Kick-off memo: clamp-on magnifier lamp for electronics benches

People who solder and inspect circuit boards all day need a lit magnifier that hangs over the work and leaves both hands free. We will build a magnifier lamp that clamps to the bench edge, 20,000 a year.

**View and light**
- Lens power 3 to 4 dioptres. Its clear area must take in a 130 by 80 mm rectangle.
- Users wipe the lens daily with isopropyl alcohol.
- About 1,000 lm or more, dimmable. No mains voltage in the lamp: it runs from our 24 V, 1 A plug-in supply, which has a 5.5 by 2.1 mm plug.
- A parked lamp must not focus sunlight on the bench or gather dust on the lens.
- The lens must not drop on anyone's hands if one of its fixings fails.

**Movement**
- The front of the head reaches at least 1,000 mm from the swivel axis. With the head level, the lens can be set from 100 to 600 mm above the bench top.
- The lamp swivels all round. The head tilts 40 degrees, turns sideways 50 degrees and rolls 90 degrees, each way.
- It moves with one hand, at 15 N or less, and stays where it is left for years without readjustment.
- Raising or lowering the head changes its tilt by less than 1 degree.
- Cuffs and test leads must not catch in the arm.

**Mounting**
- It fits bench tops 10 to 55 mm thick, and holds at full reach with a hand resting on the front of the head at 10 N.
- No more than 4 kg complete, so that one person can shift it between benches.

Use is indoors, dry and somewhat dusty.

We are an ordinary lamp maker with metalworking, moulding and assembly. Outside firms offer castings, forgings, extrusions, springs, gas struts, glass, electronics, plating and painting.

## Design

The memo comes down to one awkward load: a heavy piece of glass, a metre from the bench edge, that has to float.

**The glass and what surrounds it**

I aim for 3.5 dioptres. Two equal faces in crown glass then need a radius of 2 × 0.523 / 3.5 = 0.299 m. I take 297 mm, which with the lens's thickness gives 3.46 dioptres and a focus 289 mm away, so an iron fits underneath. Acrylic would weigh about half as much, but it crazes under daily alcohol.

A round lens that just takes in 130 by 80 mm needs 153 mm of clear width and weighs about 600 g. With its front and rear cut flat it weighs about 460 g. So the lens gets flat sides, and I spend more than the saving on a larger view: 174 by 102 mm clear, 810 g.

The lens presses up against the rim of a well in the upper shell. Four nylon retainers with rubber pads hold it from below. The LED board has its own four screws, and its opening is 174 mm wide under a 178 mm lens. It therefore laps 2 mm under each end and catches the lens if retainers fail.

The LEDs shine down through a frosted polycarbonate ring. A driver board in the tail holds their current constant and carries three keys.

Against sunlight, a loose cap gets lost, and a sliding shutter needs a second lens's room beside the first. I choose a hinged cover whose trunnions snap into two rubber sockets. The sockets' grip holds it open.

Shells and cover are moulded PC-ABS. The shells have 2.4 mm walls, a lapped seam and six screws.

**Making 1.5 kg float**

Head and neck weigh about 1.5 kg, or 15 N. If friction alone held them, lifting would take the weight plus an equal friction, 30 N, against 15 N allowed. So springs carry the weight and friction only covers the error.

A single strut per section would tip the head as it moves. I use two parallelograms, 425 and 380 mm between pivots, each an outer steel channel over an inner steel bar. The plates at elbow and neck then never turn. Spring and lead lie inside the section, away from cuffs.

Each spring runs from the channel's first pivot to a pin in the bar. In the upper section, level, it pulls 211 N at a lever of 26.9 mm: 5.7 N m, which is 15 N at 380 mm. The lower spring pulls hardest, at 326 N. Its loops see about 1,030 MPa, 54 % of the wire's strength.

I estimate that the springs leave at most 1.9 N m unbalanced. Nylon washers at the pivots hold that. Knobs would need readjusting, so each pivot screw seats on the end of its pin, and the pin's length squeezes three disc springs by 0.6 mm to 440 N. Per section that is 4 pivots × 2 washers × 440 N × 0.2 × 4.7 mm = 3.3 N m. Sleeves inside channel and bar keep the thin walls from closing under this force.

At 20,000 a year, channels and bars are roll-formed from 0.91 mm strip and powder coated, with the pivot holes masked. Plates are pierced and blanked at one stroke, which fixes the pivot spacing. Pivot pins are cold-headed.

**Three motions at the neck**

A ball joint is the obvious choice. But between plates 22 mm apart the ball can be 20 mm at the most. A 10 mm stem on it uses up 30 of the 90 degrees, and the cup must reach some 15 degrees past the equator. That leaves 45 degrees, and I need 50.

Instead, two nylon halves close round a grooved 15 mm spindle, between the neck plates. One wing nut at 1,300 N sets tilt and roll together, at roughly 4 to 4.5 N m each. The head's weight needs 12 N × 0.186 m = 2.2 N m. The head swings sideways on a separate bolt through the spindle's flat end.

**Holding on to the bench**

At full reach the weight makes about 20 N m, and the hand adds 10 N × 1.15 m: 32 N m in all. The upper contact on the bench is 56 mm wide, so a screw force of 1,900 N holds 1,900 N × 28 mm = 53 N m in the worst direction. A jaw 38 mm wide would hold 36 N m, too little for a fall. The screw force takes about 50 N at each end of the 80 mm handle.

The same force bends the jaw's back at a lever of 44 mm. In 56 by 8 mm steel bar this gives 140 MPa, plus 4 MPa of tension, against a yield of 355 MPa. A one-piece aluminium casting of that section would come within a tenth of its yield of about 160 MPa, with nothing in hand for a screw turned harder. So the jaw is bent steel, and only the socket on top is die-cast.

The arm turns on a 12.7 mm steel pin in two acetal bushes. The pin sees 32,000 / 201 mm³ = 159 MPa. The bushes, 26 mm apart, take 1.2 kN each, up to 14 MPa. The two M4 screws under the casting see about 1 kN at most.

**Putting it together**

Bushes, casting, jaw and clamp screw go together first. The arm is stacked on its upright pivot pins: discs, near plates, washers, then each section with its lead and spring already inside. The neck bearing and far plates follow, and the screws are tightened. Only then is the upper spring drawn out, in a guarded fixture, and pinned.

The upper shell takes lens, retainers, boards and hinge sockets, and goes on the spindle. The lower shell is threaded on the lead, the lead is soldered in, and the shell is closed with the diffuser. Lens cover and joint covers come last, and the arm drops into the clamp, where a set screw keeps it.

**Against the memo**

- Lens power: met, 3.46 dioptres. View: met; the retainers' tips leave 150 mm of width at 80 mm depth.
- Alcohol: met for the lens, which is glass. The PC-ABS rim round it gets wet too, and whether that stress-cracks is to be tested.
- Light: about 1,200 lm is an estimate. Output and dimming are to be tested.
- Supply: met, 11.5 W of the 24 W available, through a 5.5 by 2.1 mm inlet, and no mains in the lamp.
- Sun and dust: met with the cover shut, though the head is not sealed. The sockets' grip on the open cover is to be tested.
- Lens catch: met, by the other retainers and the board.
- Reach: met, 1,148 mm with the lower section at its forward stop.
- Height: met, from below 100 mm to 793 mm.
- Swivel: met, all round. Tilt: met, 45 degrees up and 60 down. Sideways: met, 65 degrees. Roll: met, 132 degrees.
- Hand force: **missed in part**. Near level it is 3.3 N m / 0.38 m = 9 N. Near the ends of travel it reaches about 20 N, and tilting the head up by its front rim takes about 25 N, and rolling it by its side rim about 35 N. Turning it sideways by the front rim takes some 2 × 1,320 N × 0.2 × 5.7 mm / 0.21 m = 14 N, too close to call, so how far the neck screw's discs can ease must be worked out. A lamp with pins, sleeves and collars at the tight end of their tolerances needs about 20 % more to move the arm. Less friction alone would let a worn arm sink, so better-placed spring anchors and a tilt spring must come first. How far pivots and wing nut can then ease is to be worked out.
- Staying put: met when new and at nominal sizes, 3.3 N m against 1.9. I estimate 2.3 N m after 0.2 mm of wear. Pins and sleeves are faced to ±0.05 mm, since ±0.1 and ±0.15 mm would let a lamp start at only about 1.8 N m. At the loose end the bars' pivots, with two collars each, lose 0.2 mm of squeeze and the channels' 0.1 mm. That leaves about 310 and 380 N, or 2.6 N m when new. **Missed** there after wear: another 0.2 mm takes such a lamp to about 1.5 N m, so the better-placed spring anchors must leave less than that unbalanced. Plates, strip and nylon washers vary in thickness too, and what they cost in squeeze must be added before the pin's length is fixed. At the neck, 4 N m holds the head's 2.2 N m when new; what wear and creep of the nylon halves take from that is to be worked out. Life is to be tested.
- Constant tilt: met at nominal sizes, but barely. Each pivot has 0.18 mm of play, which can add up to about 0.9 degrees with both sections at their worst stops; 0.25 mm would make it 1.2. Another 0.02 mm uses up the margin, so this is still to be checked with the largest holes and the thinnest pins.
- Catching: met along the sections, **missed** near the elbow and neck, where the channels' cut-back legs leave gaps of up to 5 mm. The lead's loop under the neck can catch too. Longer elbow covers and a neck cover must close the gaps. The loop has to stay, since the head rolls, so a loose soft sleeve from neck to head must enclose it. That the sleeve neither binds nor catches is to be tested.
- Bench tops: met, 6 to 64 mm.
- Grip: met by calculation, 53 N m against 32, if the screw is tightened as above. The rest is for a fall. The arm itself gives way under that hand: 10 N × 0.38 m = 3.8 N m beats the upper section's 3.3 N m, and 10 N × 0.27 m + 2.2 N m = 4.9 N m beats the tilt's 4.5 N m. Whether the memo allows this is still to be asked. If not, the upper section needs more friction, and the tilt its spring.
- Mass: met, 3.5 kg.

One more trade-off: if only its weight kept the arm in the socket, it would come off without a tool, but a hard upward pull could lift it out too. An M3 screw with a dog point, in the back of the socket, therefore enters a groove round the pin. It is set half a turn back from the groove's floor, so that the arm swivels freely, and thread lock holds it there. The groove leaves 9.8 mm of the pin just above the lower bush. At the groove's upper edge 1.2 kN × 7.6 mm bends it with about 100 MPa. Arm and clamp part only with a key, but the lamp still moves between benches in one piece.

The model that follows does not yet have the better-placed spring anchors, the tilt spring, the allowance for plates, strip and washers in the pins' length, the longer elbow covers, the neck cover or the lead's sleeve. Each of them holds up its release.

design.py (build123d, millimetres) builds the pieces and their assembly, and ends with product, the parts list, where each made piece names the folder of its shop programs. Its other words: bodies: what moves as one, the first standing still; joins: how the copies of a body hold; joints: a tree, each at 0 in the pose drawn; flexible: thin and springy; stops: copies that meet at the end of a range; loops: pins that close a linkage; springs: their two ends; cables: drawn only; order: each copy with the way it comes from, and how far; show: about six seconds of the product at work; stands: false if it is held, hung or bolted down; mounted: what a wall, door or bench holds; yearly: how many are made in a year; spec: the ratings, loads, sizes and flows of such a product; tolerances: datums, sizes and fits that matter, by piece. Part 1 of 2:

FILE: design.py
"""Clamp-mounted LED bench magnifier on a spring-balanced double parallelogram arm."""
from functools import cache
from math import acos, asin, atan2, cos, degrees, radians, sin, sqrt, tan

from build123d import *


SWING, LEAN, DROOP = 40, -8.5, -45.5  # arm about the clamp; lower section from upright; upper from level
TILT, ROLL, YAW, OPEN = -8.5, -10, 50, 108  # neck, and lens cover

# Lens: biconvex crown glass, 3.5 dioptres. Head: origin over its middle, z = 0 in the top face, tail to +y
LENS_CURVE, LENS_APEX, LENS_EDGE = 297, 1.5, 2
CLEAR_R, CLEAR_Y, CLEAR_CORNER, LENS_LAP, LENS_PLAY = 87, 51, 9, 2, 0.6
LENS_R, LENS_Y = CLEAR_R + LENS_LAP, CLEAR_Y + LENS_LAP
LENS_MID = LENS_APEX - LENS_CURVE + sqrt(LENS_CURVE**2 - LENS_R**2) - LENS_EDGE / 2
WELL_R, WELL_Y, WELL_CORNER, LIP = 93, 58.5, 15, 0.9

# Shells
HEAD_R, HEAD_FRONT, HEAD_CORNER, WALL = 117, 80.5, 46, 2.4
BEVEL, BEVEL_Z, SEAM_Z, REVEAL, TONGUE = 7.5, -6.5, -13, 0.6, 1.6
CHINE_Z, FLOOR_Z, FLOOR_INSET = -18, -28, 11
HUMP_Y, HUMP_Z, HUMP_INSET, HUMP_RAKE = 61.5, 6, 17, 3.5
DIMPLE_Y, DIMPLE_R, DIMPLE_DEEP = -72, 12, 3.5
TAIL_R, NECK_Y, YAW_STOP = 28, 128, 65
CUP_D, CUP_FLOOR, NECK_WASHER = 18.6, 3, 1.6
BOSS_D, PILOT_D, CLEAR_D, SINK_D, SCREW_GRIP = 6.4, 2.3, 3.3, 6.4, 2  # for 2.9 thread-forming screws
SHELL_SCREWS = [(s * x, y) for x, y in ((110.5, 0), (45, -74), (56, 92)) for s in (1, -1)]
LENS_RIBS = [(x, y) for x in (35, -35) for y in (LENS_Y + LENS_PLAY + 3.5, -LENS_Y - LENS_PLAY - 3.5)]
RELIEF_AT, RELIEF_D, RELIEF_FLATS, RELIEF_PANEL = (-25, 106), 8, 7.3, 1.6
VENTS, VENT_L, VENT_W = [(x, 86) for x in range(-42, 43, 6)], 20, 2.4

# Lens cover. Its trunnions snap into two rubber sockets, which hold it at any angle and let it go at a pull of about 30 N
COVER_R, COVER_FRONT, COVER_REAR, COVER_CORNER, COVER_T, COVER_STOP = 105, 73, 60.5, 20, 2, 110
HINGE_Y, TRUNNION_D, TRUNNION_X = 70, 5, 12
BLOCK_W, BLOCK_L, BLOCK_Z, BLOCK_RIB, SWELL, SWELL_R = 15, 12, -4, 1.5, 1.8, 500
SPINE_Z, SPINE_L = HUMP_Z + 2, 60  # on top of the cover, where it meets the rear of the notch at the stop
NOTCH_W, NOTCH_FRONT, NOTCH_Z = 16, 61, -7
NOTCH_REAR = HINGE_Y + (SPINE_Z - HUMP_Z * cos(radians(COVER_STOP))) / sin(radians(COVER_STOP))
BRAKE_W, BRAKE_T, BRAKE_LOW, BRAKE_TOP, BRAKE_BORE = 10, 4, -5, 3.2, 4.2  # the sockets

# Inside the head: four pegged retainers with pads hold the lens, and the LED board, on screws of its own, laps under both its ends.
# Three keys on the driver board switch and dim the LED ring, all
CLIP_W, CLIP_T, CLIP_TIP, CLIP_HEEL, CLIP_R, CLIP_Z, CLIP_PEG_D, CLIP_PEG_AT = 9, 3.5, 15.7, 9, 101, -16, 2.4, 6
PAD_L, PAD_W, PAD_T, PAD_SQUEEZE = 4, 8, 3, 0.4
CLIP_ANGLES = [a for half in (28, -24) for a in (half, 180 - half)]
LENS_SCREWS = [(CLIP_R * cos(radians(a)), CLIP_R * sin(radians(a))) for a in CLIP_ANGLES]
BOARD_T, RING_Z, RING_INSET, RING_REAR, RING_GAP, RING_NOTCH = 1.6, CLIP_Z - CLIP_T, 7.8, 76, 1.2, 5.6
RING_SCREWS = [(s * x, y) for x, y in ((80, 62), (82, -59)) for s in (1, -1)]  # unlike front and rear, so that the board fits one way
LED_OFFSET, RING_PADS = 6, [(-2.3, 71), (2.3, 71)]
DIFFUSER_INSET, DIFFUSER_T, DIFFUSER_FLANGE = 14.5, 1.6, 2.2
KEY_Y, KEY_X, KEY_H, KEY_HOLE, FOIL_L, FOIL_W, FOIL_T, FOIL_RIM = 100, (-15, 0, 15), 9.5, 13, 50, 20, 0.125, 0.8
DRIVER_L, DRIVER_W, KEY_GAP = 80, 28, 0.2
DRIVER_Z = HUMP_Z - FOIL_T - KEY_GAP - KEY_H
DRIVER_SCREWS = [(24, KEY_Y), (-24, KEY_Y)]
SUPPLY_PADS, LIGHT_PADS = [(-35.5, 94), (-35.5, 89.4)], [(35.5, 94), (35.5, 89.4)]  # the lead's 0.5 mm2 cores and the ring's wires are soldered into plated holes

# Neck: origin on the tilt bolt, x toward the head. The wing nut squeezes the plates on the lands of two half bearings (tilt), and
# wedges their rings into two vee grooves of the spindle (roll): at 1,300 N each holds about 4.5 N m. Two pairs of disc springs
# in series give 0.45 mm of travel for wear. A locknut and one pair set the friction at the eye (yaw), all
SPINDLE_D, SPINDLE_L, SPINDLE_DROP, SPINDLE_TAIL, WAIST_D, WAIST_L = 15, 58, 8, 22, 9.5, 18
VEE_X, VEE_D, VEE_ROOT, VEE_ANGLE, SEAT_PLAY = 12.75, 10.6, 2, 60, 0.3
EYE_T, EYE_FRONT, EYE_FLAT, EYE_HOLE = 8, 8, 13, 6.2
STOP_PIN_D, STOP_PIN_L, STOP_PIN_X, STOP_PIN_OUT, ROLL_STOP = 4, 16, -18, 10.5, 132
HALF_R, HALF_W, HALF_DEEP, HALF_SHOULDER, HALF_WALL, HALF_GAP = 19.5, 30, 18.5, 0.3, 3, 0.5
HALF_FLOOR, HALF_RIB, HALF_RIB_X = 4, 3.8, 7  # floor and ribs carry the wing nut's force from the land to the rings and the heel
LAND_D, LAND_H, SQUARE_ROOM_D, SQUARE_ROOM_DEEP = 19, 0.5, 9.6, 3.3  # room for the largest square of DIN 603 M6, 6.48 x 4.6
DOWEL_AT, DOWEL_D, DOWEL_L = 7.5, 2.5, 3  # a dowel and a socket key the two halves to each other
PEG_D, PEG_R, TILT_STOPS, BOLT_HOLE, BOLT_SQUARE = 4, 13, (-60, 45), 6.4, 6.7
TILT_BOLT_L, TILT_BOLT_THREAD, WASHER_T = 40, 18, 1.6
NECK_DISC, PAIR_H = (12.5, 0.7, 1), 1.47  # outside, thickness and free height; a nested pair as squeezed. Discs are drawn free, into what squeezes them

# Arm: x toward the head, y up, z to the far side. Channel and bar make a parallelogram, with a spring across it that carries the
# weight. Each pivot's screw is tightened on the end of its pin, so that the pin's length sets the friction: three disc springs
# in series under its head are squeezed by 0.6 mm, and press two nylon washers with 440 N. A section so holds 3.3 N m,
# and still 2.3 N m after 0.2 mm of wear, all
LOWER_L, UPPER_L, OVERHANG = 425, 380, 7
GAP, FRICTION_T, COLLAR_T = 22, 0.8, 1.6  # between the plates lie a nylon washer on each side, and beside a bar a collar too
CHANNEL_W, CHANNEL_BACK, CHANNEL_LEG, CHANNEL_BEND, STRIP_T = GAP - 2 * FRICTION_T, 9, 17.5, 3.3, 0.91
BAR_W, BAR_WEB, BAR_LEG, BAR_BEND = CHANNEL_W - 2 * COLLAR_T, 7, 11, 1
# Stop edges at each end of a channel, as depth and length; the last one also bares the anchor pin's hole
LOWER_EDGES, UPPER_EDGES, EDGE_CUT = ((CHANNEL_LEG, 0), (12.4, 26)), ((11, 26), (11, 32)), 11
SLOT_W, SLOT_L, SLOT_AT, HANG_HOLE_D, HANG_HOLE_AT = 7.5, 25, 24.5, 3, 54
PLATE_T, PIVOT_HOLE, PLATE_HOLE = 1.52, 6.07, 6.11  # the holes' play on the pins sets how far the head's tilt strays
PLATE_OUT = GAP / 2 + PLATE_T
PIVOT_DISC, PIVOT_DISCS, STACK_H = (12, 0.6, 0.95), 3, 2.25
PIN_D, PIN_L, PIN_HEAD_D, PIN_HEAD_T, PIN_TAP, PIN_KEY, PIN_KEY_DEEP = 6, 2 * PLATE_OUT + STACK_H, 11, 1.5, 10, 3, 2.5
SLEEVE_D, SLEEVE_BORE, COLLAR_D = 8, 6.2, 11
CHANNEL_SLEEVE_L, BAR_SLEEVE_L = CHANNEL_W - 2 * STRIP_T, BAR_W - 2 * STRIP_T
PIN_TOL, SLEEVE_TOL, COLLAR_TOL = 0.05, 0.05, 0.05  # plus or minus, along the pivot: together they set the discs' squeeze
LOWER_LINK, UPPER_LINK = Vector(-21, 17), Vector(0, 27)  # from a bar's pivot to its channel's
BASE_PIVOT = Vector(42, 78.5)
ELBOW_STEP, TILT_STEP = Vector(25, 12), Vector(34, -16)  # from the pivot of the bar that arrives
ANCHOR_D, ANCHOR_HOLE, ANCHOR_Y, LOWER_ANCHOR, UPPER_ANCHOR, STAKE_D, STAKE_T = 5, 5.1, 5, 186, 331, 5.8, 0.3
# The coils are wound just open, without initial tension. At the ends of travel the loops bear 54 % (lower, 19 to 326 N)
# and 54 % (upper, 122 to 295 N) of the wire's strength
LOWER_SPRING = {"wire": 2.9, "outer": 14.6, "active_coils": 51, "free_length": 173.5}
UPPER_SPRING = {"wire": 2.8, "outer": 14.6, "active_coils": 94, "free_length": 289}

# Joint covers and plates; the elbow's origin is the lower bar's top pivot. Corners are (x, y, radius)
CAP_WALL, CAP_TOP, CAP_CURVE, CAP_ROUND, CAP_SEAT, CAP_HOLE = 2, 20.5, 340, 2, 14.5, 6.9
BASE_Z, BASE_REAR = 25.5, -13
BASE_OUTLINE = [(BASE_REAR, BASE_Z, 2.5), (29, BASE_Z, 6), (51.5, 55, 70), (51.5, 84, 9.5), (18, 110.5, 9.5), (BASE_REAR, 74, 14)]
ELBOW_OUTLINE = [(2, -11, 11), (35, 3, 9.5), (35, 53, 9.5), (-6, 41.5, 95), (-32.5, 24, 14), (-30, 4, 10)]
BASE_MOUTH = [(40, 67.5), (70, 67.5), (70, 130), (-5, 130), (-5, 103), (18, 80)]
ELBOW_MOUTH = [(-50, -30), (50, -30), (50, 70), (9, 70), (9, 38), (-14, 24), (-25, 42), (-50, 42)]
NECK_OUTLINE = [(-8, -5, 8), (30, -44, 19), (63, -24, 19), (44, 8, 19), (-8, 42, 8)]
BASE_SCREWS, ELBOW_SCREWS = [(34, 57), (7, 82)], [(-4, 30), (3, 17)]
BASE_GATES, ELBOW_GATES = [(16, BASE_Z + 1.3), (21, BASE_Z + 1.3)], [(-6.8, 38.4), (0.5, 41.6)]  # in the rims, near and far
# The inlet is nutted into the far base cover. It takes the 5.5 x 2.1 DC plug of a 24 V, 1 A plug-in mains supply with its own protection
JACK_AT, JACK_SEAT, JACK_D, JACK_L, JACK_ROOM = (21, 42), 18.5, 8, 13, 16
CORE_D = 2.5  # of the flat twin lead, 5 wide

# Clamp body: origin on the swivel axis, at the level from which the base's heights count. It stands on the jaw's upper arm
FOOT_W, FOOT_FRONT, FOOT_REAR, FOOT_CORNER, SOLE_Z, FOOT_Z, FOOT_BEVEL, FOOT_WALL = 38, 42, 18, 12, 8.5, 10.5, 1.5, 2.6
MOUND_W, MOUND_FRONT, MOUND_REAR, MOUND_Z, MOUND_INSET = 31, 37, 16, 23, 5
# The socket rises between the base plates, and a 1/2 inch lamp pin turns in a bush at each of its ends.
# Four M6 screws clamp the plates solid to the pin's head, all
BUSH_BORE, BUSH_D, BUSH_L, BUSH_FLANGE_D, BUSH_FLANGE = 12.9, 15.08, 8, 19, 1
SOCKET_OD, SOCKET_D, SOCKET_Z, SOCKET_LOW = 19.8, 15, 44, SOLE_Z + BUSH_FLANGE + 0.2
SWIVEL_D, SWIVEL_L, SWIVEL_Z, SWIVEL_W, SWIVEL_HEAD, SWIVEL_HOLES = 12.7, 35, SOCKET_Z + BUSH_FLANGE, 16, 30, (51.5, 68.5)
# An M3 screw in the back of the socket enters a groove round the pin, half a turn short of its floor, and keeps the arm from being pulled out
KEEPER_Z, KEEPER_L, KEEPER_DOG, GROOVE_D, GROOVE_W = 20, 6, 1.6, 9.8, 2.6
KEEPER_SEAT, KEEPER_TIP = MOUND_REAR - MOUND_INSET, GROOVE_D / 2 + 0.25

# Jaw: origin on the swivel axis, in the bench top. The screw stands 30 mm in from the bench's edge, under the middle of the pad.
JAW_W, BENCH_PAD_T, JAW_T, JAW_BEND, JAW_BACK, JAW_NOSE, JAW_DROP = 56, 1, 8, 12, 26, 26, 69  # as wide as the pad is long
JAW_SCREWS, JAW_HOLE, JAW_SINK, JAW_TAP = [(5.5, -17), (-5.5, -17)], 4.5, 9.2, 9.5  # M4, with thread lock
JAW_TOP = BENCH_PAD_T + JAW_T
SCREW_Y, SCREW_L, UNDERCUT_D, UNDERCUT_L, SCREW_HEAD_D, SCREW_HEAD_L, HANDLE_D, HANDLE_L = -14, 66, 6.4, 2.4, 13, 13, 6, 80  # M8
SPIGOT_D, DISC_D, DISC_T, DISC_HOLE, DISC_SINK, BENCH_T = 4.8, 32, 4.76, 5, 7.6, 18
OPENING = (JAW_DROP + JAW_T - SCREW_L - DISC_T, JAW_DROP - DISC_T)

UP = (Align.CENTER, Align.CENTER, Align.MIN)
DOWN = (Align.CENTER, Align.CENTER, Align.MAX)
CUT = Mode.SUBTRACT


def polar(length, angle):
    return Vector(length * cos(radians(angle)), length * sin(radians(angle)))


def rounded(corners):
    with BuildSketch() as sketch:
        Polygon(*[c[:2] for c in corners], align=None)
        for x, y, radius in corners:
            fillet(sketch.vertices().sort_by_distance((x, y, 0))[0], radius)
    return sketch.sketch


def oval(radius, front, rear, corner):
    """A circle cut by two flats."""
    with BuildSketch() as sketch:
        add(Rot(0, 0, 90) * Circle(radius, mode=Mode.PRIVATE))
        with Locations((0, (rear - front) / 2)):
            Rectangle(3 * radius, front + rear, mode=Mode.INTERSECT)
        fillet(sketch.vertices(), corner)
    return sketch.sketch


def pegs(points, diameter, start, end, mode=Mode.ADD, draft=0.6):
    """Drafted round bosses or holes, narrowest at start."""
    for x, y in points:
        with Locations(Plane((x, y, start), z_dir=(0, 0, end - start))):
            Cone(diameter / 2, diameter / 2 + abs(end - start) * radians(draft), abs(end - start), align=UP, mode=mode)


def ribs(places, length, width, start, end, mode=Mode.ADD, draft=0.6):
    """Drafted ribs or pockets, narrowest at start; a place is (x, y, angle)."""
    with BuildPart() as rib:
        with BuildSketch(Plane.XY.offset(end)):
            grow = 2 * abs(end - start) * radians(draft)
            Rectangle(length + grow, width + grow)
        with BuildSketch(Plane.XY.offset(start)):
            Rectangle(length, width)
        loft(ruled=True)
    add([Pos(x, y) * Rot(0, 0, angle) * rib.part for x, y, angle in places], mode=mode)


# Head
def head_outline(inset, z=0):
    radius, tail, front = HEAD_R - inset, TAIL_R - inset, HEAD_FRONT - inset
    flank = 90 - degrees(acos((HEAD_R - TAIL_R) / NECK_Y))
    nose, neck = sqrt(radius**2 - front**2), Vector(0, NECK_Y)
    with BuildSketch(Plane.XY.offset(z)) as sketch:
        with BuildLine():
            right = ThreePointArc((nose, -front), (radius, 0), polar(radius, flank))
            end = ThreePointArc(neck + polar(tail, flank), (0, NECK_Y + tail), neck + polar(tail, 180 - flank))
            left = ThreePointArc(polar(radius, 180 - flank), (-radius, 0), (-nose, -front))
            for a, b in ((right, end), (end, left), (left, right)):
                Line(a @ 1, b @ 0)
        make_face()
        fillet(sketch.vertices().group_by(Axis.Y)[0], HEAD_CORNER - inset)
    return sketch.sketch


def head_loft(*levels):
    """A solid through (inset, z) levels of the head's outline."""
    return Solid.make_loft([head_outline(*level).wire() for level in levels], ruled=True)


def across(points, width):
    """A (y, z) outline drawn out along x."""
    with BuildPart() as prism:
        with BuildSketch(Plane.YZ):
            Polygon(*points, align=None)
        extrude(amount=width / 2, both=True)
    return prism.part


@cache
def upper_body(depth, bottom=SEAM_Z):
    """The upper shell's outer form, or what lies so deep under its skin."""
    knee = 0.45 * depth
    with BuildPart() as body:
        add(head_loft((BEVEL + 1 + knee, -depth), (HUMP_INSET + knee, HUMP_Z - depth)))
        add(across([(HUMP_Y + 0.6 * depth, -depth), (HUMP_Y + HUMP_RAKE + 0.6 * depth, HUMP_Z - depth), (170, HUMP_Z - depth), (170, -depth)], 250), mode=Mode.INTERSECT)
        fillet(body.edges().group_by(Axis.Z)[-1].sort_by(Axis.Y)[0], 4 - depth)
        add(head_loft((depth - (SEAM_Z - bottom) / 40, bottom), (depth + 0.15, BEVEL_Z - knee), (BEVEL + knee, -depth)))
    return body.part


def lower_body(depth, top):
    knee = 0.4 * depth
    return head_loft((FLOOR_INSET + knee, FLOOR_Z + depth), (depth + 0.15, CHINE_Z + knee), (depth, top))


def lens_ball(lift=0):
    with BuildPart() as cap:
        with BuildSketch(Plane.XZ):
            with Locations((0, LENS_APEX + lift - LENS_CURVE)):
                Circle(LENS_CURVE)
            with Locations((0, FLOOR_Z)):
                Rectangle(HEAD_R, 40, align=Align.MIN, mode=Mode.INTERSECT)
        revolve()
    return Rot(0, 0, 90) * cap.part


def well(grow, top, lift):
    """A funnel from a level edge down to an edge that follows the lens."""
    def on_lens(p):
        return p.X, p.Y, LENS_APEX + lift - LENS_CURVE + sqrt(LENS_CURVE**2 - p.X**2 - p.Y**2)

    mouth = oval(WELL_R + grow, WELL_Y + grow, WELL_Y + grow, WELL_CORNER + grow).wire()
    throat = oval(CLEAR_R + grow, CLEAR_Y + grow, CLEAR_Y + grow, CLEAR_CORNER + grow).wire()
    lip = Wire([Edge.make_three_point_arc(*(on_lens(edge @ t) for t in (0, 0.5, 1))) for edge in throat.edges()])
    return Solid.make_loft([Pos(0, 0, top) * mouth, lip, Pos(0, 0, CHINE_Z) * throat], ruled=True)


def round_lens(gap):
    return oval(LENS_R + gap, LENS_Y + gap, LENS_Y + gap, CLEAR_CORNER + LENS_LAP + gap)


def neck_slot(way):
    """The fan that the spindle sweeps through the tail; its ends are the stops."""
    half = SPINDLE_D / 2 + 0.1
    sides = [polar(reach, 90 - YAW_STOP) + polar(half, -YAW_STOP) for reach in (18, 60)]
    with BuildPart() as slot:
        with BuildSketch(Plane((0, NECK_Y, SEAM_Z))):
            Polygon(*sides, (0, 70), *[(-p.X, p.Y) for p in sides[::-1]], (0, 18), align=None)
        extrude(amount=half + 0.4, dir=(0, 0, way), taper=3)
    return slot.part


UPPER_CUP_Z, LOWER_CUP_Z = (SEAM_Z + s * (EYE_T / 2 + NECK_WASHER) for s in (1, -1))


def trunnion_slot():
    """The way in for the cover's trunnions, down to the ledges that their sockets stand on."""
    with BuildPart() as slot:
        ribs([(0, HINGE_Y, 0)], 2 * TRUNNION_X + 0.6, TRUNNION_D - 0.4, BRAKE_LOW, HUMP_Z, draft=2.5)
    return slot.part

@cache
def make_upper_shell():
    neck, notch, sockets = [(0, NECK_Y)], [(0, (NOTCH_FRONT + NOTCH_REAR) / 2, 0)], [(0, HINGE_Y, 0)]

    def by_clips(radius):
        return [tuple(polar(radius, a))[:2] for a in CLIP_ANGLES]

    with BuildPart() as lens_seat:
        add(well(WALL, -2, -0.4))
        add(lens_ball(), mode=CUT)
    with BuildPart() as inside:
        pegs(SHELL_SCREWS, BOSS_D, SEAM_Z, HUMP_Z)
        ribs([(x + 3 * (y == 0) * x / abs(x), y - 3 * (y < 0), 90 * (y < 0)) for x, y in SHELL_SCREWS[:4]], 3.6, 3, SEAM_Z + 2, 0)
        pegs(LENS_SCREWS, BOSS_D, CLIP_Z, 0)
        pegs(by_clips(CLIP_R + CLIP_PEG_AT), CLIP_PEG_D, CLIP_Z - CLIP_T + 0.5, 0)
        for start, end, z in ((LENS_R + LENS_PLAY, CLIP_R - 1, LENS_MID - 1), (CLIP_R + 1, CLIP_R + CLIP_HEEL, CLIP_Z)):
            ribs([(*xy, a) for xy, a in zip(by_clips((start + end) / 2), CLIP_ANGLES)], end - start, 1.2, z, 0)
        ribs([(x, y, 90) for x, y in LENS_RIBS], 7, 1.1, RING_Z, HUMP_Z)
        pegs(RING_SCREWS, BOSS_D, RING_Z, HUMP_Z)
        pegs(DRIVER_SCREWS, BOSS_D, DRIVER_Z, HUMP_Z)
        ribs(notch, NOTCH_W + 3.6, NOTCH_REAR - NOTCH_FRONT + 3.6, NOTCH_Z, HUMP_Z)
        ribs(sockets, 2 * TRUNNION_X + 4.2, BRAKE_W + 3.2, NOTCH_Z, HUMP_Z)
        pegs(neck, CUP_D + 2 * WALL, UPPER_CUP_Z, HUMP_Z, draft=1)
        add(upper_body(WALL / 2, FLOOR_Z), mode=Mode.INTERSECT)
    with BuildPart() as shell:
        add(upper_body(0))
        add(upper_body(WALL, SEAM_Z - 1), mode=CUT)
        add(head_loft((WALL / 2 - 0.1, SEAM_Z), (WALL / 2, SEAM_Z + TONGUE + 0.2)), mode=CUT)
        with BuildPart():
            with Locations((0, DIMPLE_Y, DIMPLE_R - DIMPLE_DEEP)):
                Sphere(DIMPLE_R + WALL)
            add(upper_body(WALL / 2), mode=Mode.INTERSECT)
        add([lens_seat.part, inside.part])
        add([well(0, 0, LIP), neck_slot(1)], mode=CUT)
        with Locations((0, DIMPLE_Y, DIMPLE_R - DIMPLE_DEEP)):
            Sphere(DIMPLE_R, mode=CUT)
        ribs(notch, NOTCH_W, NOTCH_REAR - NOTCH_FRONT, HUMP_Z, NOTCH_Z, CUT)
        ribs(sockets, NOTCH_W + 2 * BRAKE_T + 0.2, BRAKE_W - 0.2, BRAKE_TOP, NOTCH_Z, CUT)
        add(trunnion_slot(), mode=CUT)
        ribs([(s * (NOTCH_W + BRAKE_T + 0.8) / 2, HINGE_Y, 0) for s in (1, -1)], BRAKE_T + 0.4, TRUNNION_D - 0.6, NOTCH_Z, BRAKE_LOW)
        pegs(neck, CUP_D, UPPER_CUP_Z + CUP_FLOOR, HUMP_Z, CUT, 1)
        pegs(neck, BOLT_HOLE, HUMP_Z, UPPER_CUP_Z, CUT)
        pegs(SHELL_SCREWS, PILOT_D, SEAM_Z + 8.5, SEAM_Z, CUT)
        pegs(LENS_SCREWS + RING_SCREWS, PILOT_D - 0.3, -WALL, RING_Z, CUT)
        pegs(DRIVER_SCREWS, PILOT_D, HUMP_Z - 1.2, DRIVER_Z, CUT)
        pegs([(x, KEY_Y) for x in KEY_X], KEY_HOLE, HUMP_Z, 0, CUT)
        with BuildSketch(Plane((0, KEY_Y, HUMP_Z))):  # a rim leads the finger to the keys
            RectangleRounded(FOIL_L + 3.6, FOIL_W + 3.6, 5.8)
            RectangleRounded(FOIL_L + 0.6, FOIL_W + 0.6, 4.3, mode=CUT)
        extrude(amount=FOIL_RIM)
        with BuildSketch(Plane((0, KEY_Y, HUMP_Z))):
            RectangleRounded(FOIL_L + 0.6, FOIL_W + 0.6, 4.3)
        extrude(amount=-FOIL_T, mode=CUT)
    return shell.part


def diffuser_outline(grow):
    inset = DIFFUSER_INSET - grow
    return oval(HEAD_R - inset, HEAD_FRONT - inset, HEAD_FRONT - inset, HEAD_CORNER - inset)


@cache
def make_lower_shell():
    neck, rim = [(0, NECK_Y)], SEAM_Z - REVEAL
    with BuildPart() as inside:
        pegs(SHELL_SCREWS, SINK_D + 3.2, SEAM_Z, FLOOR_Z)
        pegs(neck, CUP_D + 2 * WALL, LOWER_CUP_Z, FLOOR_Z, draft=1)
        ribs([(18, NECK_Y - 3, -10), (-18, NECK_Y - 3, 10), (0, NECK_Y - 18, 90)], 17, 1.4, LOWER_CUP_Z - 2, FLOOR_Z)
        add(lower_body(WALL / 2 + 0.3, SEAM_Z + 1), mode=Mode.INTERSECT)
    with BuildPart() as shell:
        add(lower_body(0, rim))
        add(head_loft((WALL / 2 + 0.1, rim), (WALL / 2 + 0.2, SEAM_Z + TONGUE)))
        add(lower_body(WALL, SEAM_Z + TONGUE), mode=CUT)
        add(inside.part)
        add([neck_slot(-1), neck_slot(1)], mode=CUT)
        with BuildSketch(Plane.XY.offset(FLOOR_Z)):
            add(diffuser_outline(0.3))
            with Locations(*VENTS):
                SlotOverall(VENT_L, VENT_W, rotation=90)
            with BuildSketch():
                with Locations(RELIEF_AT):
                    Circle(RELIEF_D / 2)
                    Rectangle(2 * RELIEF_D, RELIEF_FLATS, mode=Mode.INTERSECT)
        extrude(amount=WALL, mode=CUT)
        pegs([RELIEF_AT], RELIEF_D + 4, FLOOR_Z + RELIEF_PANEL, FLOOR_Z + WALL, CUT, 10)
        pegs(neck, CUP_D, LOWER_CUP_Z - CUP_FLOOR, FLOOR_Z, CUT, 1)
        pegs(neck, BOLT_HOLE, FLOOR_Z, LOWER_CUP_Z, CUT)
        pegs(SHELL_SCREWS, SINK_D - 0.2, SEAM_Z - SCREW_GRIP, FLOOR_Z, CUT)
        pegs(SHELL_SCREWS, CLEAR_D, SEAM_Z - SCREW_GRIP, SEAM_Z, CUT)
    return shell.part


@cache
def make_lens_cover():
    pocket_w, pocket_l = (BLOCK_W - 3 * BLOCK_RIB) / 2, (BLOCK_L - 3 * BLOCK_RIB) / 2
    root, rear = COVER_REAR - 3, HINGE_Y + BLOCK_L / 2
    with BuildPart() as cover:
        with BuildSketch():
            add(cover_outline(0))
        extrude(amount=HUMP_Z, taper=3)
        fillet(cover.edges().group_by(Axis.Z)[-1].filter_by(lambda e: e.center().Y < COVER_REAR - 1), 1.5)
        with BuildSketch():
            add(cover_outline(COVER_T, 4))
        extrude(amount=HUMP_Z - COVER_T, taper=3, mode=CUT)
        with BuildPart():  # the plate thickens toward the hinge
            with BuildSketch():
                add(cover_outline(0))
            extrude(amount=HUMP_Z - 1, taper=3)
            with Locations((0, COVER_REAR, HUMP_Z - COVER_T - SWELL + SWELL_R)):
                Sphere(SWELL_R, rotation=(0, 90, 0), mode=Mode.INTERSECT)
        with BuildSketch():
            with Locations((0, HINGE_Y)):
                RectangleRounded(BLOCK_W, BLOCK_L, 1.5)
        extrude(amount=BLOCK_Z, taper=1)
        with BuildPart():  # the block runs on over the plate as a spine
            with BuildSketch():
                with Locations((0, rear)):
                    RectangleRounded(BLOCK_W, rear - root + SPINE_L + 2, 1.5, align=(Align.CENTER, Align.MAX))
            extrude(amount=SPINE_Z, taper=1)
            add(across([(rear, 0), (rear, SPINE_Z), (root, SPINE_Z), (root - SPINE_L, HUMP_Z), (root - SPINE_L, HUMP_Z - 1), (root, HUMP_Z - 1), (root, 0)], 2 * BLOCK_W), mode=Mode.INTERSECT)
        with Locations((0, HINGE_Y)):
            Cylinder(TRUNNION_D / 2, 2 * TRUNNION_X, rotation=(0, 90, 0))
        pockets = [(x * (pocket_w + BLOCK_RIB) / 2, HINGE_Y + y * (pocket_l + BLOCK_RIB) / 2, 0) for x in (1, -1) for y in (1, -1)]
        ribs(pockets, pocket_w - 0.2, pocket_l - 0.2, SPINE_Z - COVER_T, BLOCK_Z, CUT)
        ribs([(0, COVER_REAR + 1, 0)], 6, 4.6, SPINE_Z / 2, 0, CUT, 2)
    return cover.part


def cover_outline(inset, longer=0):
    with BuildSketch() as sketch:
        Circle(COVER_R - inset)
        with Locations((0, inset - COVER_FRONT)):
            Rectangle(3 * COVER_R, COVER_FRONT - inset + COVER_REAR + longer, align=(Align.CENTER, Align.MIN), mode=Mode.INTERSECT)
        fillet(sketch.vertices().group_by(Axis.Y)[0], COVER_CORNER - inset)
    return sketch.sketch


def make_lens():
    with BuildPart() as lens:
        with BuildSketch(Plane.XY.offset(LENS_MID)):
            add(round_lens(0))
        extrude(amount=20)
        add(lens_ball(), mode=Mode.INTERSECT)
        mirror(about=Plane.XY.offset(LENS_MID))
    return lens.part


@cache
def make_diffuser():
    seat = FLOOR_Z + WALL
    with BuildPart() as diffuser:
        for grow, z, top in ((0, seat, FLOOR_Z), (DIFFUSER_FLANGE, seat, seat + DIFFUSER_T)):
            with BuildSketch(Plane.XY.offset(z)):
                add(diffuser_outline(grow))
            extrude(amount=top - z, taper=1)
        with BuildSketch(Plane.XY.offset(seat + DIFFUSER_T)):
            add(diffuser_outline(-DIFFUSER_T))
        extrude(amount=-WALL, taper=1, mode=CUT)
        with BuildSketch(Plane.XY.offset(FLOOR_Z)):
            add(round_lens(RING_GAP + DIFFUSER_T + 0.2))
        extrude(amount=RING_Z - BOARD_T - 0.1 - FLOOR_Z, taper=1)
        with BuildSketch(Plane.XY.offset(FLOOR_Z)):
            add(round_lens(RING_GAP + 0.2))
        extrude(amount=RING_Z - FLOOR_Z, taper=1, mode=CUT)
    return diffuser.part


# A pad lies square to the lens under the edge of the clear width; from the retainer's screw, x toward the lens
PAD_SEAT = (Pos(CLIP_R - CLEAR_R, 0, 2 * LENS_MID - LENS_APEX + LENS_CURVE - sqrt(LENS_CURVE**2 - CLEAR_R**2) - CLIP_Z)
            * Rot(0, degrees(asin(CLEAR_R / LENS_CURVE)), 0) * Pos(0, 0, PAD_SQUEEZE - PAD_T))


def make_retainer():
    with BuildPart() as retainer:
        with BuildSketch(Plane.XY.offset(-CLIP_T)):
            with Locations(((CLIP_TIP - CLIP_HEEL) / 2, 0)):
                RectangleRounded(CLIP_TIP + CLIP_HEEL, CLIP_W, 1)
        extrude(amount=CLIP_T, taper=1)
        split(bisect_by=Plane(PAD_SEAT), keep=Keep.BOTTOM)
        pegs([(0, 0)], CLEAR_D, -CLIP_T, 0, CUT)
        pegs([(-CLIP_PEG_AT, 0)], CLIP_PEG_D + 0.2, -CLIP_T, 0, CUT)
    return retainer.part


def make_pad():
    with BuildPart() as pad:
        with BuildSketch():
            RectangleRounded(PAD_L, PAD_W, 1)
        extrude(amount=PAD_T)
    return pad.part


def make_hinge_socket():  # origin on the hinge's axis, the mouth toward y
    with BuildPart() as socket:
        with BuildSketch() as keyhole:
            with Locations((0, (BRAKE_TOP + BRAKE_LOW) / 2)):
                Rectangle(BRAKE_W, BRAKE_TOP - BRAKE_LOW)
            Circle(BRAKE_BORE / 2, mode=CUT)
            with Locations((0, BRAKE_TOP)):
                Trapezoid(TRUNNION_D, BRAKE_TOP, 68, rotation=180, align=(Align.CENTER, Align.MIN), mode=CUT)
            fillet(keyhole.vertices(), 0.8)
        extrude(amount=BRAKE_T)
    return socket.part


def make_led_board():  # drawn LED side up
    with BuildPart() as board:
        with BuildSketch():
            add(oval(HEAD_R - RING_INSET, HEAD_FRONT - RING_INSET, RING_REAR, HEAD_CORNER - RING_INSET))
            add(oval(CLEAR_R, LENS_Y + RING_GAP, LENS_Y + RING_GAP, CLEAR_CORNER), mode=CUT)
            for spots, radius in ((SHELL_SCREWS[:4], RING_NOTCH), (LENS_SCREWS, SINK_D / 2), (RING_SCREWS, 1.6)):
                with Locations(*spots):
                    Circle(radius, mode=CUT)
        extrude(amount=BOARD_T)
    return board.part


def make_driver_board():
    with BuildPart() as board:
        with BuildSketch():
            with Locations((0, KEY_Y)):
                RectangleRounded(DRIVER_L, DRIVER_W, 4)
            with Locations(*DRIVER_SCREWS):
                Circle(1.6, mode=CUT)
        extrude(amount=BOARD_T)
    return board.part


def make_key_membrane():
    with BuildPart() as foil:
        with BuildSketch():
            RectangleRounded(FOIL_L, FOIL_W, 4)
        extrude(amount=FOIL_T)
    return foil.part


# Neck
def vee_half(radius):
    """Half the width of a vee groove."""
    return VEE_ROOT / 2 + (radius - VEE_D / 2) * tan(radians(VEE_ANGLE / 2))


def journal(play=0):
    """The spindle as turned, or its seat, which stands off it everywhere but on the flanks of the vees."""
    r, root = SPINDLE_D / 2 + play, VEE_D / 2 + play
    with BuildPart() as part:
        with BuildSketch() as profile:
            with Locations((-SPINDLE_TAIL, 0)):
                Rectangle(SPINDLE_TAIL + SPINDLE_L + EYE_FRONT, r, align=Align.MIN)
            chamfer(profile.vertices().group_by(Axis.Y)[-1], 1)
            with Locations((0, WAIST_D / 2 + play)):
                Rectangle(WAIST_L - 2 * play, r, align=(Align.CENTER, Align.MIN), mode=CUT)
            with Locations((VEE_X, 0), (-VEE_X, 0)):
                Polygon((-vee_half(root), root), (vee_half(root), root), (vee_half(r), r), (-vee_half(r), r), align=None, mode=CUT)
        revolve(axis=Axis.X)
    return part.part


def make_spindle():
    with BuildPart() as spindle:
        add(journal())
        with Locations(*[(SPINDLE_L - EYE_FLAT, s * EYE_T) for s in (1, -1)]):
            Box(2 * EYE_FLAT, EYE_T, SPINDLE_D, align=(Align.MIN, Align.CENTER, Align.CENTER), mode=CUT)
        for x, d in ((SPINDLE_L, EYE_HOLE), (STOP_PIN_X, STOP_PIN_D)):
            with Locations(Plane.XZ.shift_origin((x, 0, 0))):
                Cylinder(d / 2, SPINDLE_D, mode=CUT)
    return spindle.part


def half_outline(inset, z):
    """Round above the bolt, square round the spindle; the shoulders between stop the roll."""
    with BuildSketch(Plane.XY.offset(z)) as sketch:
        Circle(HALF_R - inset)
        with Locations((0, HALF_SHOULDER + inset)):
            Rectangle(3 * HALF_R, 2 * HALF_R, align=(Align.CENTER, Align.MAX), mode=CUT)
            Rectangle(HALF_W - 2 * inset, HALF_DEEP + HALF_SHOULDER, align=(Align.CENTER, Align.MAX))
        fillet(sketch.vertices().group_by(Axis.Y)[0], HALF_WALL + 1 - inset)
    return sketch.sketch


@cache
def make_half_bearing():
    floor, back = GAP / 2 - HALF_FLOOR, GAP / 2 - LAND_H
    with BuildPart() as half:
        loft([half_outline(0, 0), half_outline(0.2, back)], ruled=True)
        loft([half_outline(HALF_WALL - 0.4, 0), half_outline(HALF_WALL - 0.2, floor)], ruled=True, mode=CUT)
        with Locations((0, PEG_R, 0)):  # the halves meet at a heel and stand apart round the spindle
            Box(3 * HALF_R, 2 * HALF_R, HALF_GAP, align=(Align.CENTER, Align.MAX, Align.MIN), mode=CUT)
        pegs([(0, 0)], LAND_D, GAP / 2, back, draft=10)
        pegs([(0, 0)], SQUARE_ROOM_D + 3.6, floor - 2, floor)
        ribs([(x, 0, 90) for x in (HALF_RIB_X, -HALF_RIB_X)], 33, HALF_RIB, HALF_GAP, floor)
        ribs([(s * (VEE_X - 0.7), -SPINDLE_DROP, 90) for s in (1, -1)], 18, 3, HALF_GAP, floor)
        pegs([(DOWEL_AT, DOWEL_AT)], DOWEL_D, -DOWEL_L, floor, draft=0.5)
        pegs([(-DOWEL_AT, DOWEL_AT)], DOWEL_D + 2.8, HALF_GAP, floor)
        pegs([(-DOWEL_AT, DOWEL_AT)], DOWEL_D + 0.05, floor - 1, HALF_GAP, CUT, 0.5)
        with Locations((0, -SPINDLE_DROP)):
            add(journal(SEAT_PLAY), mode=CUT)
        pegs([(0, 0)], BOLT_HOLE, GAP / 2, 0, CUT)
        pegs([(0, 0)], SQUARE_ROOM_D, GAP / 2 - SQUARE_ROOM_DEEP, GAP / 2, CUT)
        pegs([(0, PEG_R)], PEG_D - 0.1, PLATE_OUT - 0.1, back, draft=2)
    return half.part


# Arm
def rail(length, width, web, leg, bend):
    """A U section along x, from pivot to pivot; web and leg are the y of its back and of its edges."""
    way = 1 if web > leg else -1
    with BuildPart() as part:
        with BuildSketch(Plane.YZ.offset(-OVERHANG)):
            for inset, mode in ((0, Mode.ADD), (STRIP_T, CUT)):
                with Locations((web - way * (inset + 30), 0)):
                    RectangleRounded(60, width - 2 * inset, bend + STRIP_T - inset, mode=mode)
            with Locations(((web + leg) / 2, 0)):
                Rectangle(abs(web - leg), width, mode=Mode.INTERSECT)
        extrude(amount=length + 2 * OVERHANG)
        with Locations((0, 0), (length, 0)):
            Cylinder(PIVOT_HOLE / 2, width, mode=CUT)
    return part.part


def leg_cuts(length, edges):
    """What is punched off the legs at each end; the edge that stays meets the collars of the bar."""
    cuts = []
    for x, way, (edge, run) in ((0, 1, edges[0]), (length, -1, edges[1])):
        points = [(-OVERHANG - 2, OVERHANG + 2 - EDGE_CUT), (edge - EDGE_CUT, -edge)]
        points += [(run, -edge)] * (run > 0)
        points += [(points[-1][0] + CHANNEL_LEG + 2 - edge, -CHANNEL_LEG - 2), (-OVERHANG - 2, -CHANNEL_LEG - 2)]
        cuts.append([(x + way * u, y) for u, y in points][::way])
    return cuts


def channel(length, edges):
    with BuildPart() as part:
        add(rail(length, CHANNEL_W, CHANNEL_BACK, -CHANNEL_LEG, CHANNEL_BEND))
        for cut in leg_cuts(length, edges):
            with BuildSketch():
                Polygon(*cut, align=None)
            extrude(amount=CHANNEL_W, both=True, mode=CUT)
    return part.part


def bar(length, anchor):
    with BuildPart() as part:
        add(rail(length, BAR_W, -BAR_WEB, BAR_LEG, BAR_BEND))
        with Locations((anchor, ANCHOR_Y)):
            Cylinder(ANCHOR_HOLE / 2, BAR_W, mode=CUT)
        with BuildSketch(Plane.XZ.offset(BAR_WEB)):
            with Locations((length - SLOT_AT, 0)):
                SlotOverall(SLOT_L, SLOT_W)
            with Locations((length - HANG_HOLE_AT, 0)):
                Circle(HANG_HOLE_D / 2)
        extrude(amount=-STRIP_T, mode=CUT)
    return part.part


def make_lower_channel():
    return channel(LOWER_L, LOWER_EDGES)


def make_upper_channel():
    return channel(UPPER_L, UPPER_EDGES)


def make_lower_bar():
    return bar(LOWER_L, LOWER_ANCHOR)


def make_upper_bar():  # its slot for the lead is the lower bar's
    return bar(UPPER_L, UPPER_ANCHOR)


def ring(bore, outside, height):
    with BuildPart() as part:
        Cylinder(outside / 2, height, align=UP)
        Hole(bore / 2)
    return part.part


def make_channel_sleeve():
    return ring(SLEEVE_BORE, SLEEVE_D, CHANNEL_SLEEVE_L)


def make_bar_sleeve():
    return ring(SLEEVE_BORE, SLEEVE_D, BAR_SLEEVE_L)


def make_pivot_pin():
    with BuildPart() as pin:
        Cylinder(PIN_HEAD_D / 2, PIN_HEAD_T, align=DOWN)
        fillet(pin.edges().sort_by(Axis.Z)[0], 0.5)
        Cylinder(PIN_D / 2, PIN_L, align=UP)
        chamfer(pin.edges().sort_by(Axis.Z)[-1], 0.2)
        with Locations((0, 0, PIN_L)):
            Hole(2, PIN_TAP)
            Hole(1.65, PIN_TAP + 2)
        with BuildSketch(Plane.XY.offset(-PIN_HEAD_T)):  # a hexagon key holds the pin while its screw is tightened
            RegularPolygon(PIN_KEY / 2, 6, major_radius=False)
        extrude(amount=PIN_KEY_DEEP, mode=CUT)
    return pin.part

def make_anchor_pin(staked=True):
    with BuildPart() as pin:
        Cylinder(ANCHOR_D / 2, BAR_W if staked else BAR_W + 2 * STAKE_T * (STAKE_D / ANCHOR_D)**2)
        if staked:
            with Locations(*[(0, 0, s * (BAR_W + STAKE_T) / 2) for s in (1, -1)]):
                Cylinder(STAKE_D / 2, STAKE_T)
    return pin.part

def spring_ends(spring, link, angle, anchor):
    """Where a spring's wire passes behind the channel's sleeve and the bar's anchor pin, from the bar's first pivot."""
    pin = polar(anchor, angle) + polar(ANCHOR_Y, angle + 90)
    way = (pin - link).normalized()
    return link - way * (SLEEVE_D + spring["wire"]) / 2, pin + way * (ANCHOR_D + spring["wire"]) / 2


LOWER_ENDS = spring_ends(LOWER_SPRING, LOWER_LINK, 90 - LEAN, LOWER_ANCHOR)
UPPER_ENDS = spring_ends(UPPER_SPRING, UPPER_LINK, DROOP, UPPER_ANCHOR)


def coil(spring, ends):
    """The coils as a plain tube, with a loop at each end."""
    wire, mean, length = spring["wire"], spring["outer"] - spring["wire"], (ends[1] - ends[0]).length
    with BuildPart() as part:
        with Locations((0, 0, mean - wire / 2)):
            add(ring(mean - wire, mean + wire, length - 2 * mean + wire))
        with Locations((0, 0, mean / 2), (0, 0, length - mean / 2)):
            Torus(mean / 2, wire / 2, rotation=(90, 0, 0))
        Box(2 * mean, 2 * mean, length, align=UP, mode=Mode.INTERSECT)
    return part.part


def make_lower_spring():
    return coil(LOWER_SPRING, LOWER_ENDS)


def make_upper_spring():
    return coil(UPPER_SPRING, UPPER_ENDS)


def plate(outline, *holes):
    """holes: a diameter and its places."""
    with BuildPart() as part:
        with BuildSketch():
            offset(rounded(outline), -CAP_WALL - 0.3)
            for diameter, places in holes:
                with Locations(*places):
                    Circle(diameter / 2, mode=CUT)
        extrude(amount=PLATE_T)
    return part.part


def make_base_plate():
    return plate(BASE_OUTLINE, (PLATE_HOLE, [BASE_PIVOT, BASE_PIVOT + LOWER_LINK]), (CAP_HOLE, BASE_SCREWS),
                 (BOLT_HOLE, [(0, y) for y in SWIVEL_HOLES]), (JACK_ROOM, [JACK_AT]))


def make_elbow_plate():
    return plate(ELBOW_OUTLINE, (PLATE_HOLE, [(0, 0), LOWER_LINK, ELBOW_STEP, ELBOW_STEP + UPPER_LINK]), (CAP_HOLE, ELBOW_SCREWS))


def make_neck_plate():
    with BuildPart() as part:
        with BuildSketch():
            add(rounded(NECK_OUTLINE))
            with Locations((0, 0), UPPER_LINK):
                Circle(PLATE_HOLE / 2, mode=CUT)
            with Locations(TILT_STEP):
                RectangleRounded(BOLT_SQUARE, BOLT_SQUARE, 0.5, mode=CUT)
                SlotArc(CenterArc((0, 0), PEG_R, 90 + TILT_STOPS[0] + 0.8, TILT_STOPS[1] - TILT_STOPS[0] - 1.6, mode=Mode.PRIVATE), PEG_D + 0.4, mode=CUT)
        extrude(amount=PLATE_T)
    return part.part


def cap_body(outline, depth):
    """A joint cover's domed form, or what lies so deep under its skin."""
    middle = rounded(outline).face().center()
    with BuildPart() as body:
        with BuildSketch():
            add(rounded(outline))
            if depth:
                offset(amount=-depth)
        extrude(amount=CAP_TOP + 1, taper=1)
        with Locations((middle.X, middle.Y, CAP_TOP - CAP_CURVE)):
            Sphere(CAP_CURVE - depth, rotation=(0, 90, 0), mode=Mode.INTERSECT)
        if not depth:
            fillet(body.faces().filter_by(GeomType.SPHERE)[0].edges(), CAP_ROUND)
    return body.part


def cap_mouth(mouth):
    """Where the rim stops at the plate, to let the arm out."""
    with BuildPart() as opening:
        with BuildSketch():
            Polygon(*mouth, align=None)
        extrude(amount=PLATE_OUT + 0.1, taper=3)
    return opening.part


def cap(outline, mouth, screws, gates, far):
    """The far half takes the screw heads, the near half their threads; each is relieved for the other's gate."""
    inlet = [JACK_AT] if far and outline is BASE_OUTLINE else []
    with BuildPart() as bosses:
        pegs(screws, BOSS_D - 0.2, 0, CAP_TOP)
        pegs(inlet, JACK_ROOM, JACK_SEAT - CAP_WALL, CAP_TOP)
        if far:
            pegs(screws, SINK_D + 3, PLATE_OUT, CAP_TOP)
        else:
            ribs([(x, y, 0) for x, y in screws], 11, 1.2, PLATE_OUT, CAP_TOP)
        add(cap_body(outline, CAP_WALL / 2), mode=Mode.INTERSECT)
    with BuildPart() as part:
        add(cap_body(outline, 0))
        add([cap_body(outline, CAP_WALL), cap_mouth(mouth)], mode=CUT)
        add(bosses.part)
        pegs([gates[not far]], 1.8, 0.5, 0, CUT)
        if far:
            pegs(screws, SINK_D - 0.2, CAP_SEAT, CAP_TOP, CUT)
            pegs(screws, CLEAR_D - 0.2, CAP_SEAT, 0, CUT, 0.5)
        else:
            pegs(screws, PILOT_D - 0.2, CAP_TOP - 3, 0, CUT, 0.5)
        pegs(inlet, JACK_D + 4, JACK_SEAT, CAP_TOP, CUT, 10)
        pegs(inlet, JACK_D + 0.1, JACK_SEAT, JACK_SEAT - CAP_WALL, CUT)
        if outline is BASE_OUTLINE:
            with Locations((0, BASE_Z)):
                Cylinder(SOCKET_OD / 2 + 0.9, 4 * CAP_WALL, rotation=(90, 0, 0), mode=CUT)
    return part.part if far else part.part.mirror(Plane.XY)


def make_base_cover_far():
    return cap(BASE_OUTLINE, BASE_MOUTH, BASE_SCREWS, BASE_GATES, True)


def make_base_cover_near():
    return cap(BASE_OUTLINE, BASE_MOUTH, BASE_SCREWS, BASE_GATES, False)


def make_elbow_cover_far():
    return cap(ELBOW_OUTLINE, ELBOW_MOUTH, ELBOW_SCREWS, ELBOW_GATES, True)


def make_elbow_cover_near():
    return cap(ELBOW_OUTLINE, ELBOW_MOUTH, ELBOW_SCREWS, ELBOW_GATES, False)


# Clamp
def make_swivel_pin():
    with BuildPart() as pin:
        Cylinder(SWIVEL_D / 2, SWIVEL_L, align=DOWN)
        chamfer(pin.edges().sort_by(Axis.Z)[0], 0.8)
        Box(SWIVEL_W, GAP, SWIVEL_HEAD, align=UP)
        add(Pos(0, 0, KEEPER_Z - SWIVEL_Z - GROOVE_W / 2) * ring(GROOVE_D, SWIVEL_D + 1, GROOVE_W), mode=CUT)
        for z in SWIVEL_HOLES:
            with Locations((0, 0, z - SWIVEL_Z)):
                Cylinder(3, GAP, rotation=(90, 0, 0), mode=CUT)
    return pin.part


def make_swivel_bush():  # origin under the flange
    with BuildPart() as bush:
        Cylinder(BUSH_D / 2, BUSH_L, align=DOWN)
        chamfer(bush.edges().sort_by(Axis.Z)[0], 0.3)
        Cylinder(BUSH_FLANGE_D / 2, BUSH_FLANGE, align=UP)
        pegs([(0, 0)], BUSH_BORE, BUSH_FLANGE, -BUSH_L, CUT)
        with Locations((0, 0, BUSH_FLANGE)):
            Cone(BUSH_BORE / 2, BUSH_BORE / 2 + 0.6, 0.6, align=DOWN, mode=CUT)
    return bush.part


def mound(depth):
    with BuildPart() as part:
        for inset, z in ((0.9 * depth, FOOT_Z - 1.2 * depth), (depth + MOUND_INSET, MOUND_Z - depth)):
            with BuildSketch(Plane((0, (MOUND_REAR - MOUND_FRONT) / 2, z))):
                RectangleRounded(MOUND_W - 2 * inset, MOUND_FRONT + MOUND_REAR - 2 * inset, 13 - inset)
        loft(ruled=True)
        fillet(part.edges().group_by(Axis.Z)[-1], 4 - depth)
    return part.part


def clamp_casting():
    side = FOOT_W / 2
    with BuildPart() as body:
        with BuildSketch(Plane.XY.offset(SOLE_Z)):
            add(rounded([(-side, -FOOT_FRONT, 2), (side, -FOOT_FRONT, 2), (side, FOOT_REAR, FOOT_CORNER), (-side, FOOT_REAR, FOOT_CORNER)]))
        extrude(amount=FOOT_Z - SOLE_Z, taper=2)
        chamfer(body.edges().group_by(Axis.Z)[-1], FOOT_BEVEL / 1.5, FOOT_BEVEL)
        add(mound(0))
        pegs([(0, 0)], SOCKET_OD, SOCKET_Z, MOUND_Z - 4, draft=1)
        add(mound(FOOT_WALL), mode=CUT)
        pegs([(0, 0)], SOCKET_OD - 0.4, SOCKET_LOW, MOUND_Z - 2, draft=2)
        pegs(JAW_SCREWS, 8, SOLE_Z, MOUND_Z - 2, draft=2)
        ribs([(x, y + 6.5, 90) for x, y in JAW_SCREWS], 8, 2.4, SOCKET_LOW, MOUND_Z - 2, draft=2)
    return body.part


def make_clamp_body():
    with BuildPart() as body:
        add(clamp_casting())
        Hole(SOCKET_D / 2, SOCKET_Z)
        with Locations(Plane((0, KEEPER_SEAT, KEEPER_Z), z_dir=(0, 1, 0))):  # a flat, and the keeper screw's thread
            Cylinder(2.5, 5, align=UP, mode=CUT)
            Hole(1.5, 5)
        with Locations(*[Plane((x, y, SOLE_Z), z_dir=(0, 0, -1)) for x, y in JAW_SCREWS]):
            Hole(2, JAW_TAP)
            Hole(1.65, JAW_TAP + 2.5)
    return body.part


def make_jaw():  # its upper arm is the foot
    low, back = -JAW_DROP - JAW_T, JAW_BACK + JAW_T
    with BuildPart() as jaw:
        with BuildSketch(Plane.YZ) as side:
            Polygon((-JAW_NOSE, low), (back, low), (back, JAW_TOP), (-FOOT_FRONT, JAW_TOP), (-FOOT_FRONT, BENCH_PAD_T),
                    (JAW_BACK, BENCH_PAD_T), (JAW_BACK, -JAW_DROP), (-JAW_NOSE, -JAW_DROP), align=None)
            fillet(side.vertices().group_by(Axis.X)[-2], JAW_BEND)
            fillet(side.vertices().group_by(Axis.X)[-1], JAW_BEND + JAW_T)
        extrude(amount=JAW_W / 2, both=True)
        with Locations(*[Plane((x, y, BENCH_PAD_T), z_dir=(0, 0, -1)) for x, y in JAW_SCREWS]):
            CounterSinkHole(JAW_HOLE / 2, JAW_SINK / 2, JAW_T, 90)
        with Locations((0, SCREW_Y, -JAW_DROP)):
            Cylinder(4, JAW_T, align=DOWN, mode=CUT)
    return jaw.part


def make_bench_pad():
    with BuildPart() as pad:
        with BuildSketch():
            with Locations((0, SCREW_Y)):
                RectangleRounded(JAW_W, 2 * (JAW_BACK - JAW_BEND - SCREW_Y), 2)
        extrude(amount=BENCH_PAD_T)
    return pad.part


def make_clamp_screw(peened=True):  # origin at the shoulder under the swivel pad
    spigot = [(SPIGOT_D / 2, DISC_T - 1.1), (SPIGOT_D / 2 + 0.8, DISC_T - 0.3), (0, DISC_T - 0.3)] if peened else [(SPIGOT_D / 2, DISC_T), (0, DISC_T)]
    with BuildPart() as screw:
        with BuildSketch(Plane.XZ):
            Polygon((0, -SCREW_L - SCREW_HEAD_L), (SCREW_HEAD_D / 2 - 0.5, -SCREW_L - SCREW_HEAD_L), (SCREW_HEAD_D / 2, 0.5 - SCREW_L - SCREW_HEAD_L),
                    (SCREW_HEAD_D / 2, -SCREW_L), (UNDERCUT_D / 2, -SCREW_L), (UNDERCUT_D / 2, UNDERCUT_L - SCREW_L), (4, UNDERCUT_L - SCREW_L),
                    (4, 0), (SPIGOT_D / 2, 0), *spigot, align=None)
        revolve()
        with Locations((0, 0, -SCREW_L - SCREW_HEAD_L / 2)):
            Cylinder(HANDLE_D / 2, SCREW_HEAD_D, rotation=(0, 90, 0), mode=CUT)
    return screw.part


def make_swivel_pad():
    with BuildPart() as pad:
        Cylinder(DISC_D / 2, DISC_T, align=UP)
        with Locations((0, 0, DISC_T)):
            CounterSinkHole(DISC_HOLE / 2, DISC_SINK / 2, DISC_T, 90)
    return pad.part


# Bought parts
def screw(d, length, head_d, head_h, point=0.5):
    """Pan or button head, the shank toward -z."""
    with BuildPart() as part:
        Cylinder(head_d / 2, head_h, align=UP)
        fillet(part.edges().sort_by(Axis.Z)[-1], head_h * 0.65)
        Cylinder(d / 2, length, align=DOWN)
        chamfer(part.edges().sort_by(Axis.Z)[0], point)
        with BuildSketch(Plane.XY.offset(head_h)):
            RegularPolygon(d * 0.36, 6)
        extrude(amount=-0.6 * head_h, mode=CUT)
    return part.part


def nut(d, flats, height):
    with BuildPart() as part:
        with BuildSketch():
            RegularPolygon(flats / 2, 6, major_radius=False)
        extrude(amount=height)
        Hole(d / 2)
    return part.part


def make_jaw_screw():
    with BuildPart() as part:
        Cone(2, 4.48, 2.48, align=DOWN)
        Cylinder(2, 16, align=DOWN)
    return part.part


def make_keeper_screw():  # origin at the tip of its dog point
    with BuildPart() as part:
        Cylinder(1, KEEPER_DOG, align=UP)
        with Locations((0, 0, KEEPER_DOG)):
            Cylinder(1.5, KEEPER_L - KEEPER_DOG, align=UP)
        with BuildSketch(Plane.XY.offset(KEEPER_L)):
            RegularPolygon(0.75, 6, major_radius=False)
        extrude(amount=-2, mode=CUT)
    return part.part


def make_tilt_bolt():
    with BuildPart() as part:
        with Locations((0, 0, -7.4)):
            Sphere(10.9)
        split(bisect_by=Plane.XY)
        Box(6, 6, 4, align=DOWN)
        Cylinder(5.35 / 2, TILT_BOLT_L, align=DOWN)
        with Locations((0, 0, -TILT_BOLT_L)):
            Cylinder(3, TILT_BOLT_THREAD, align=UP)
    return part.part
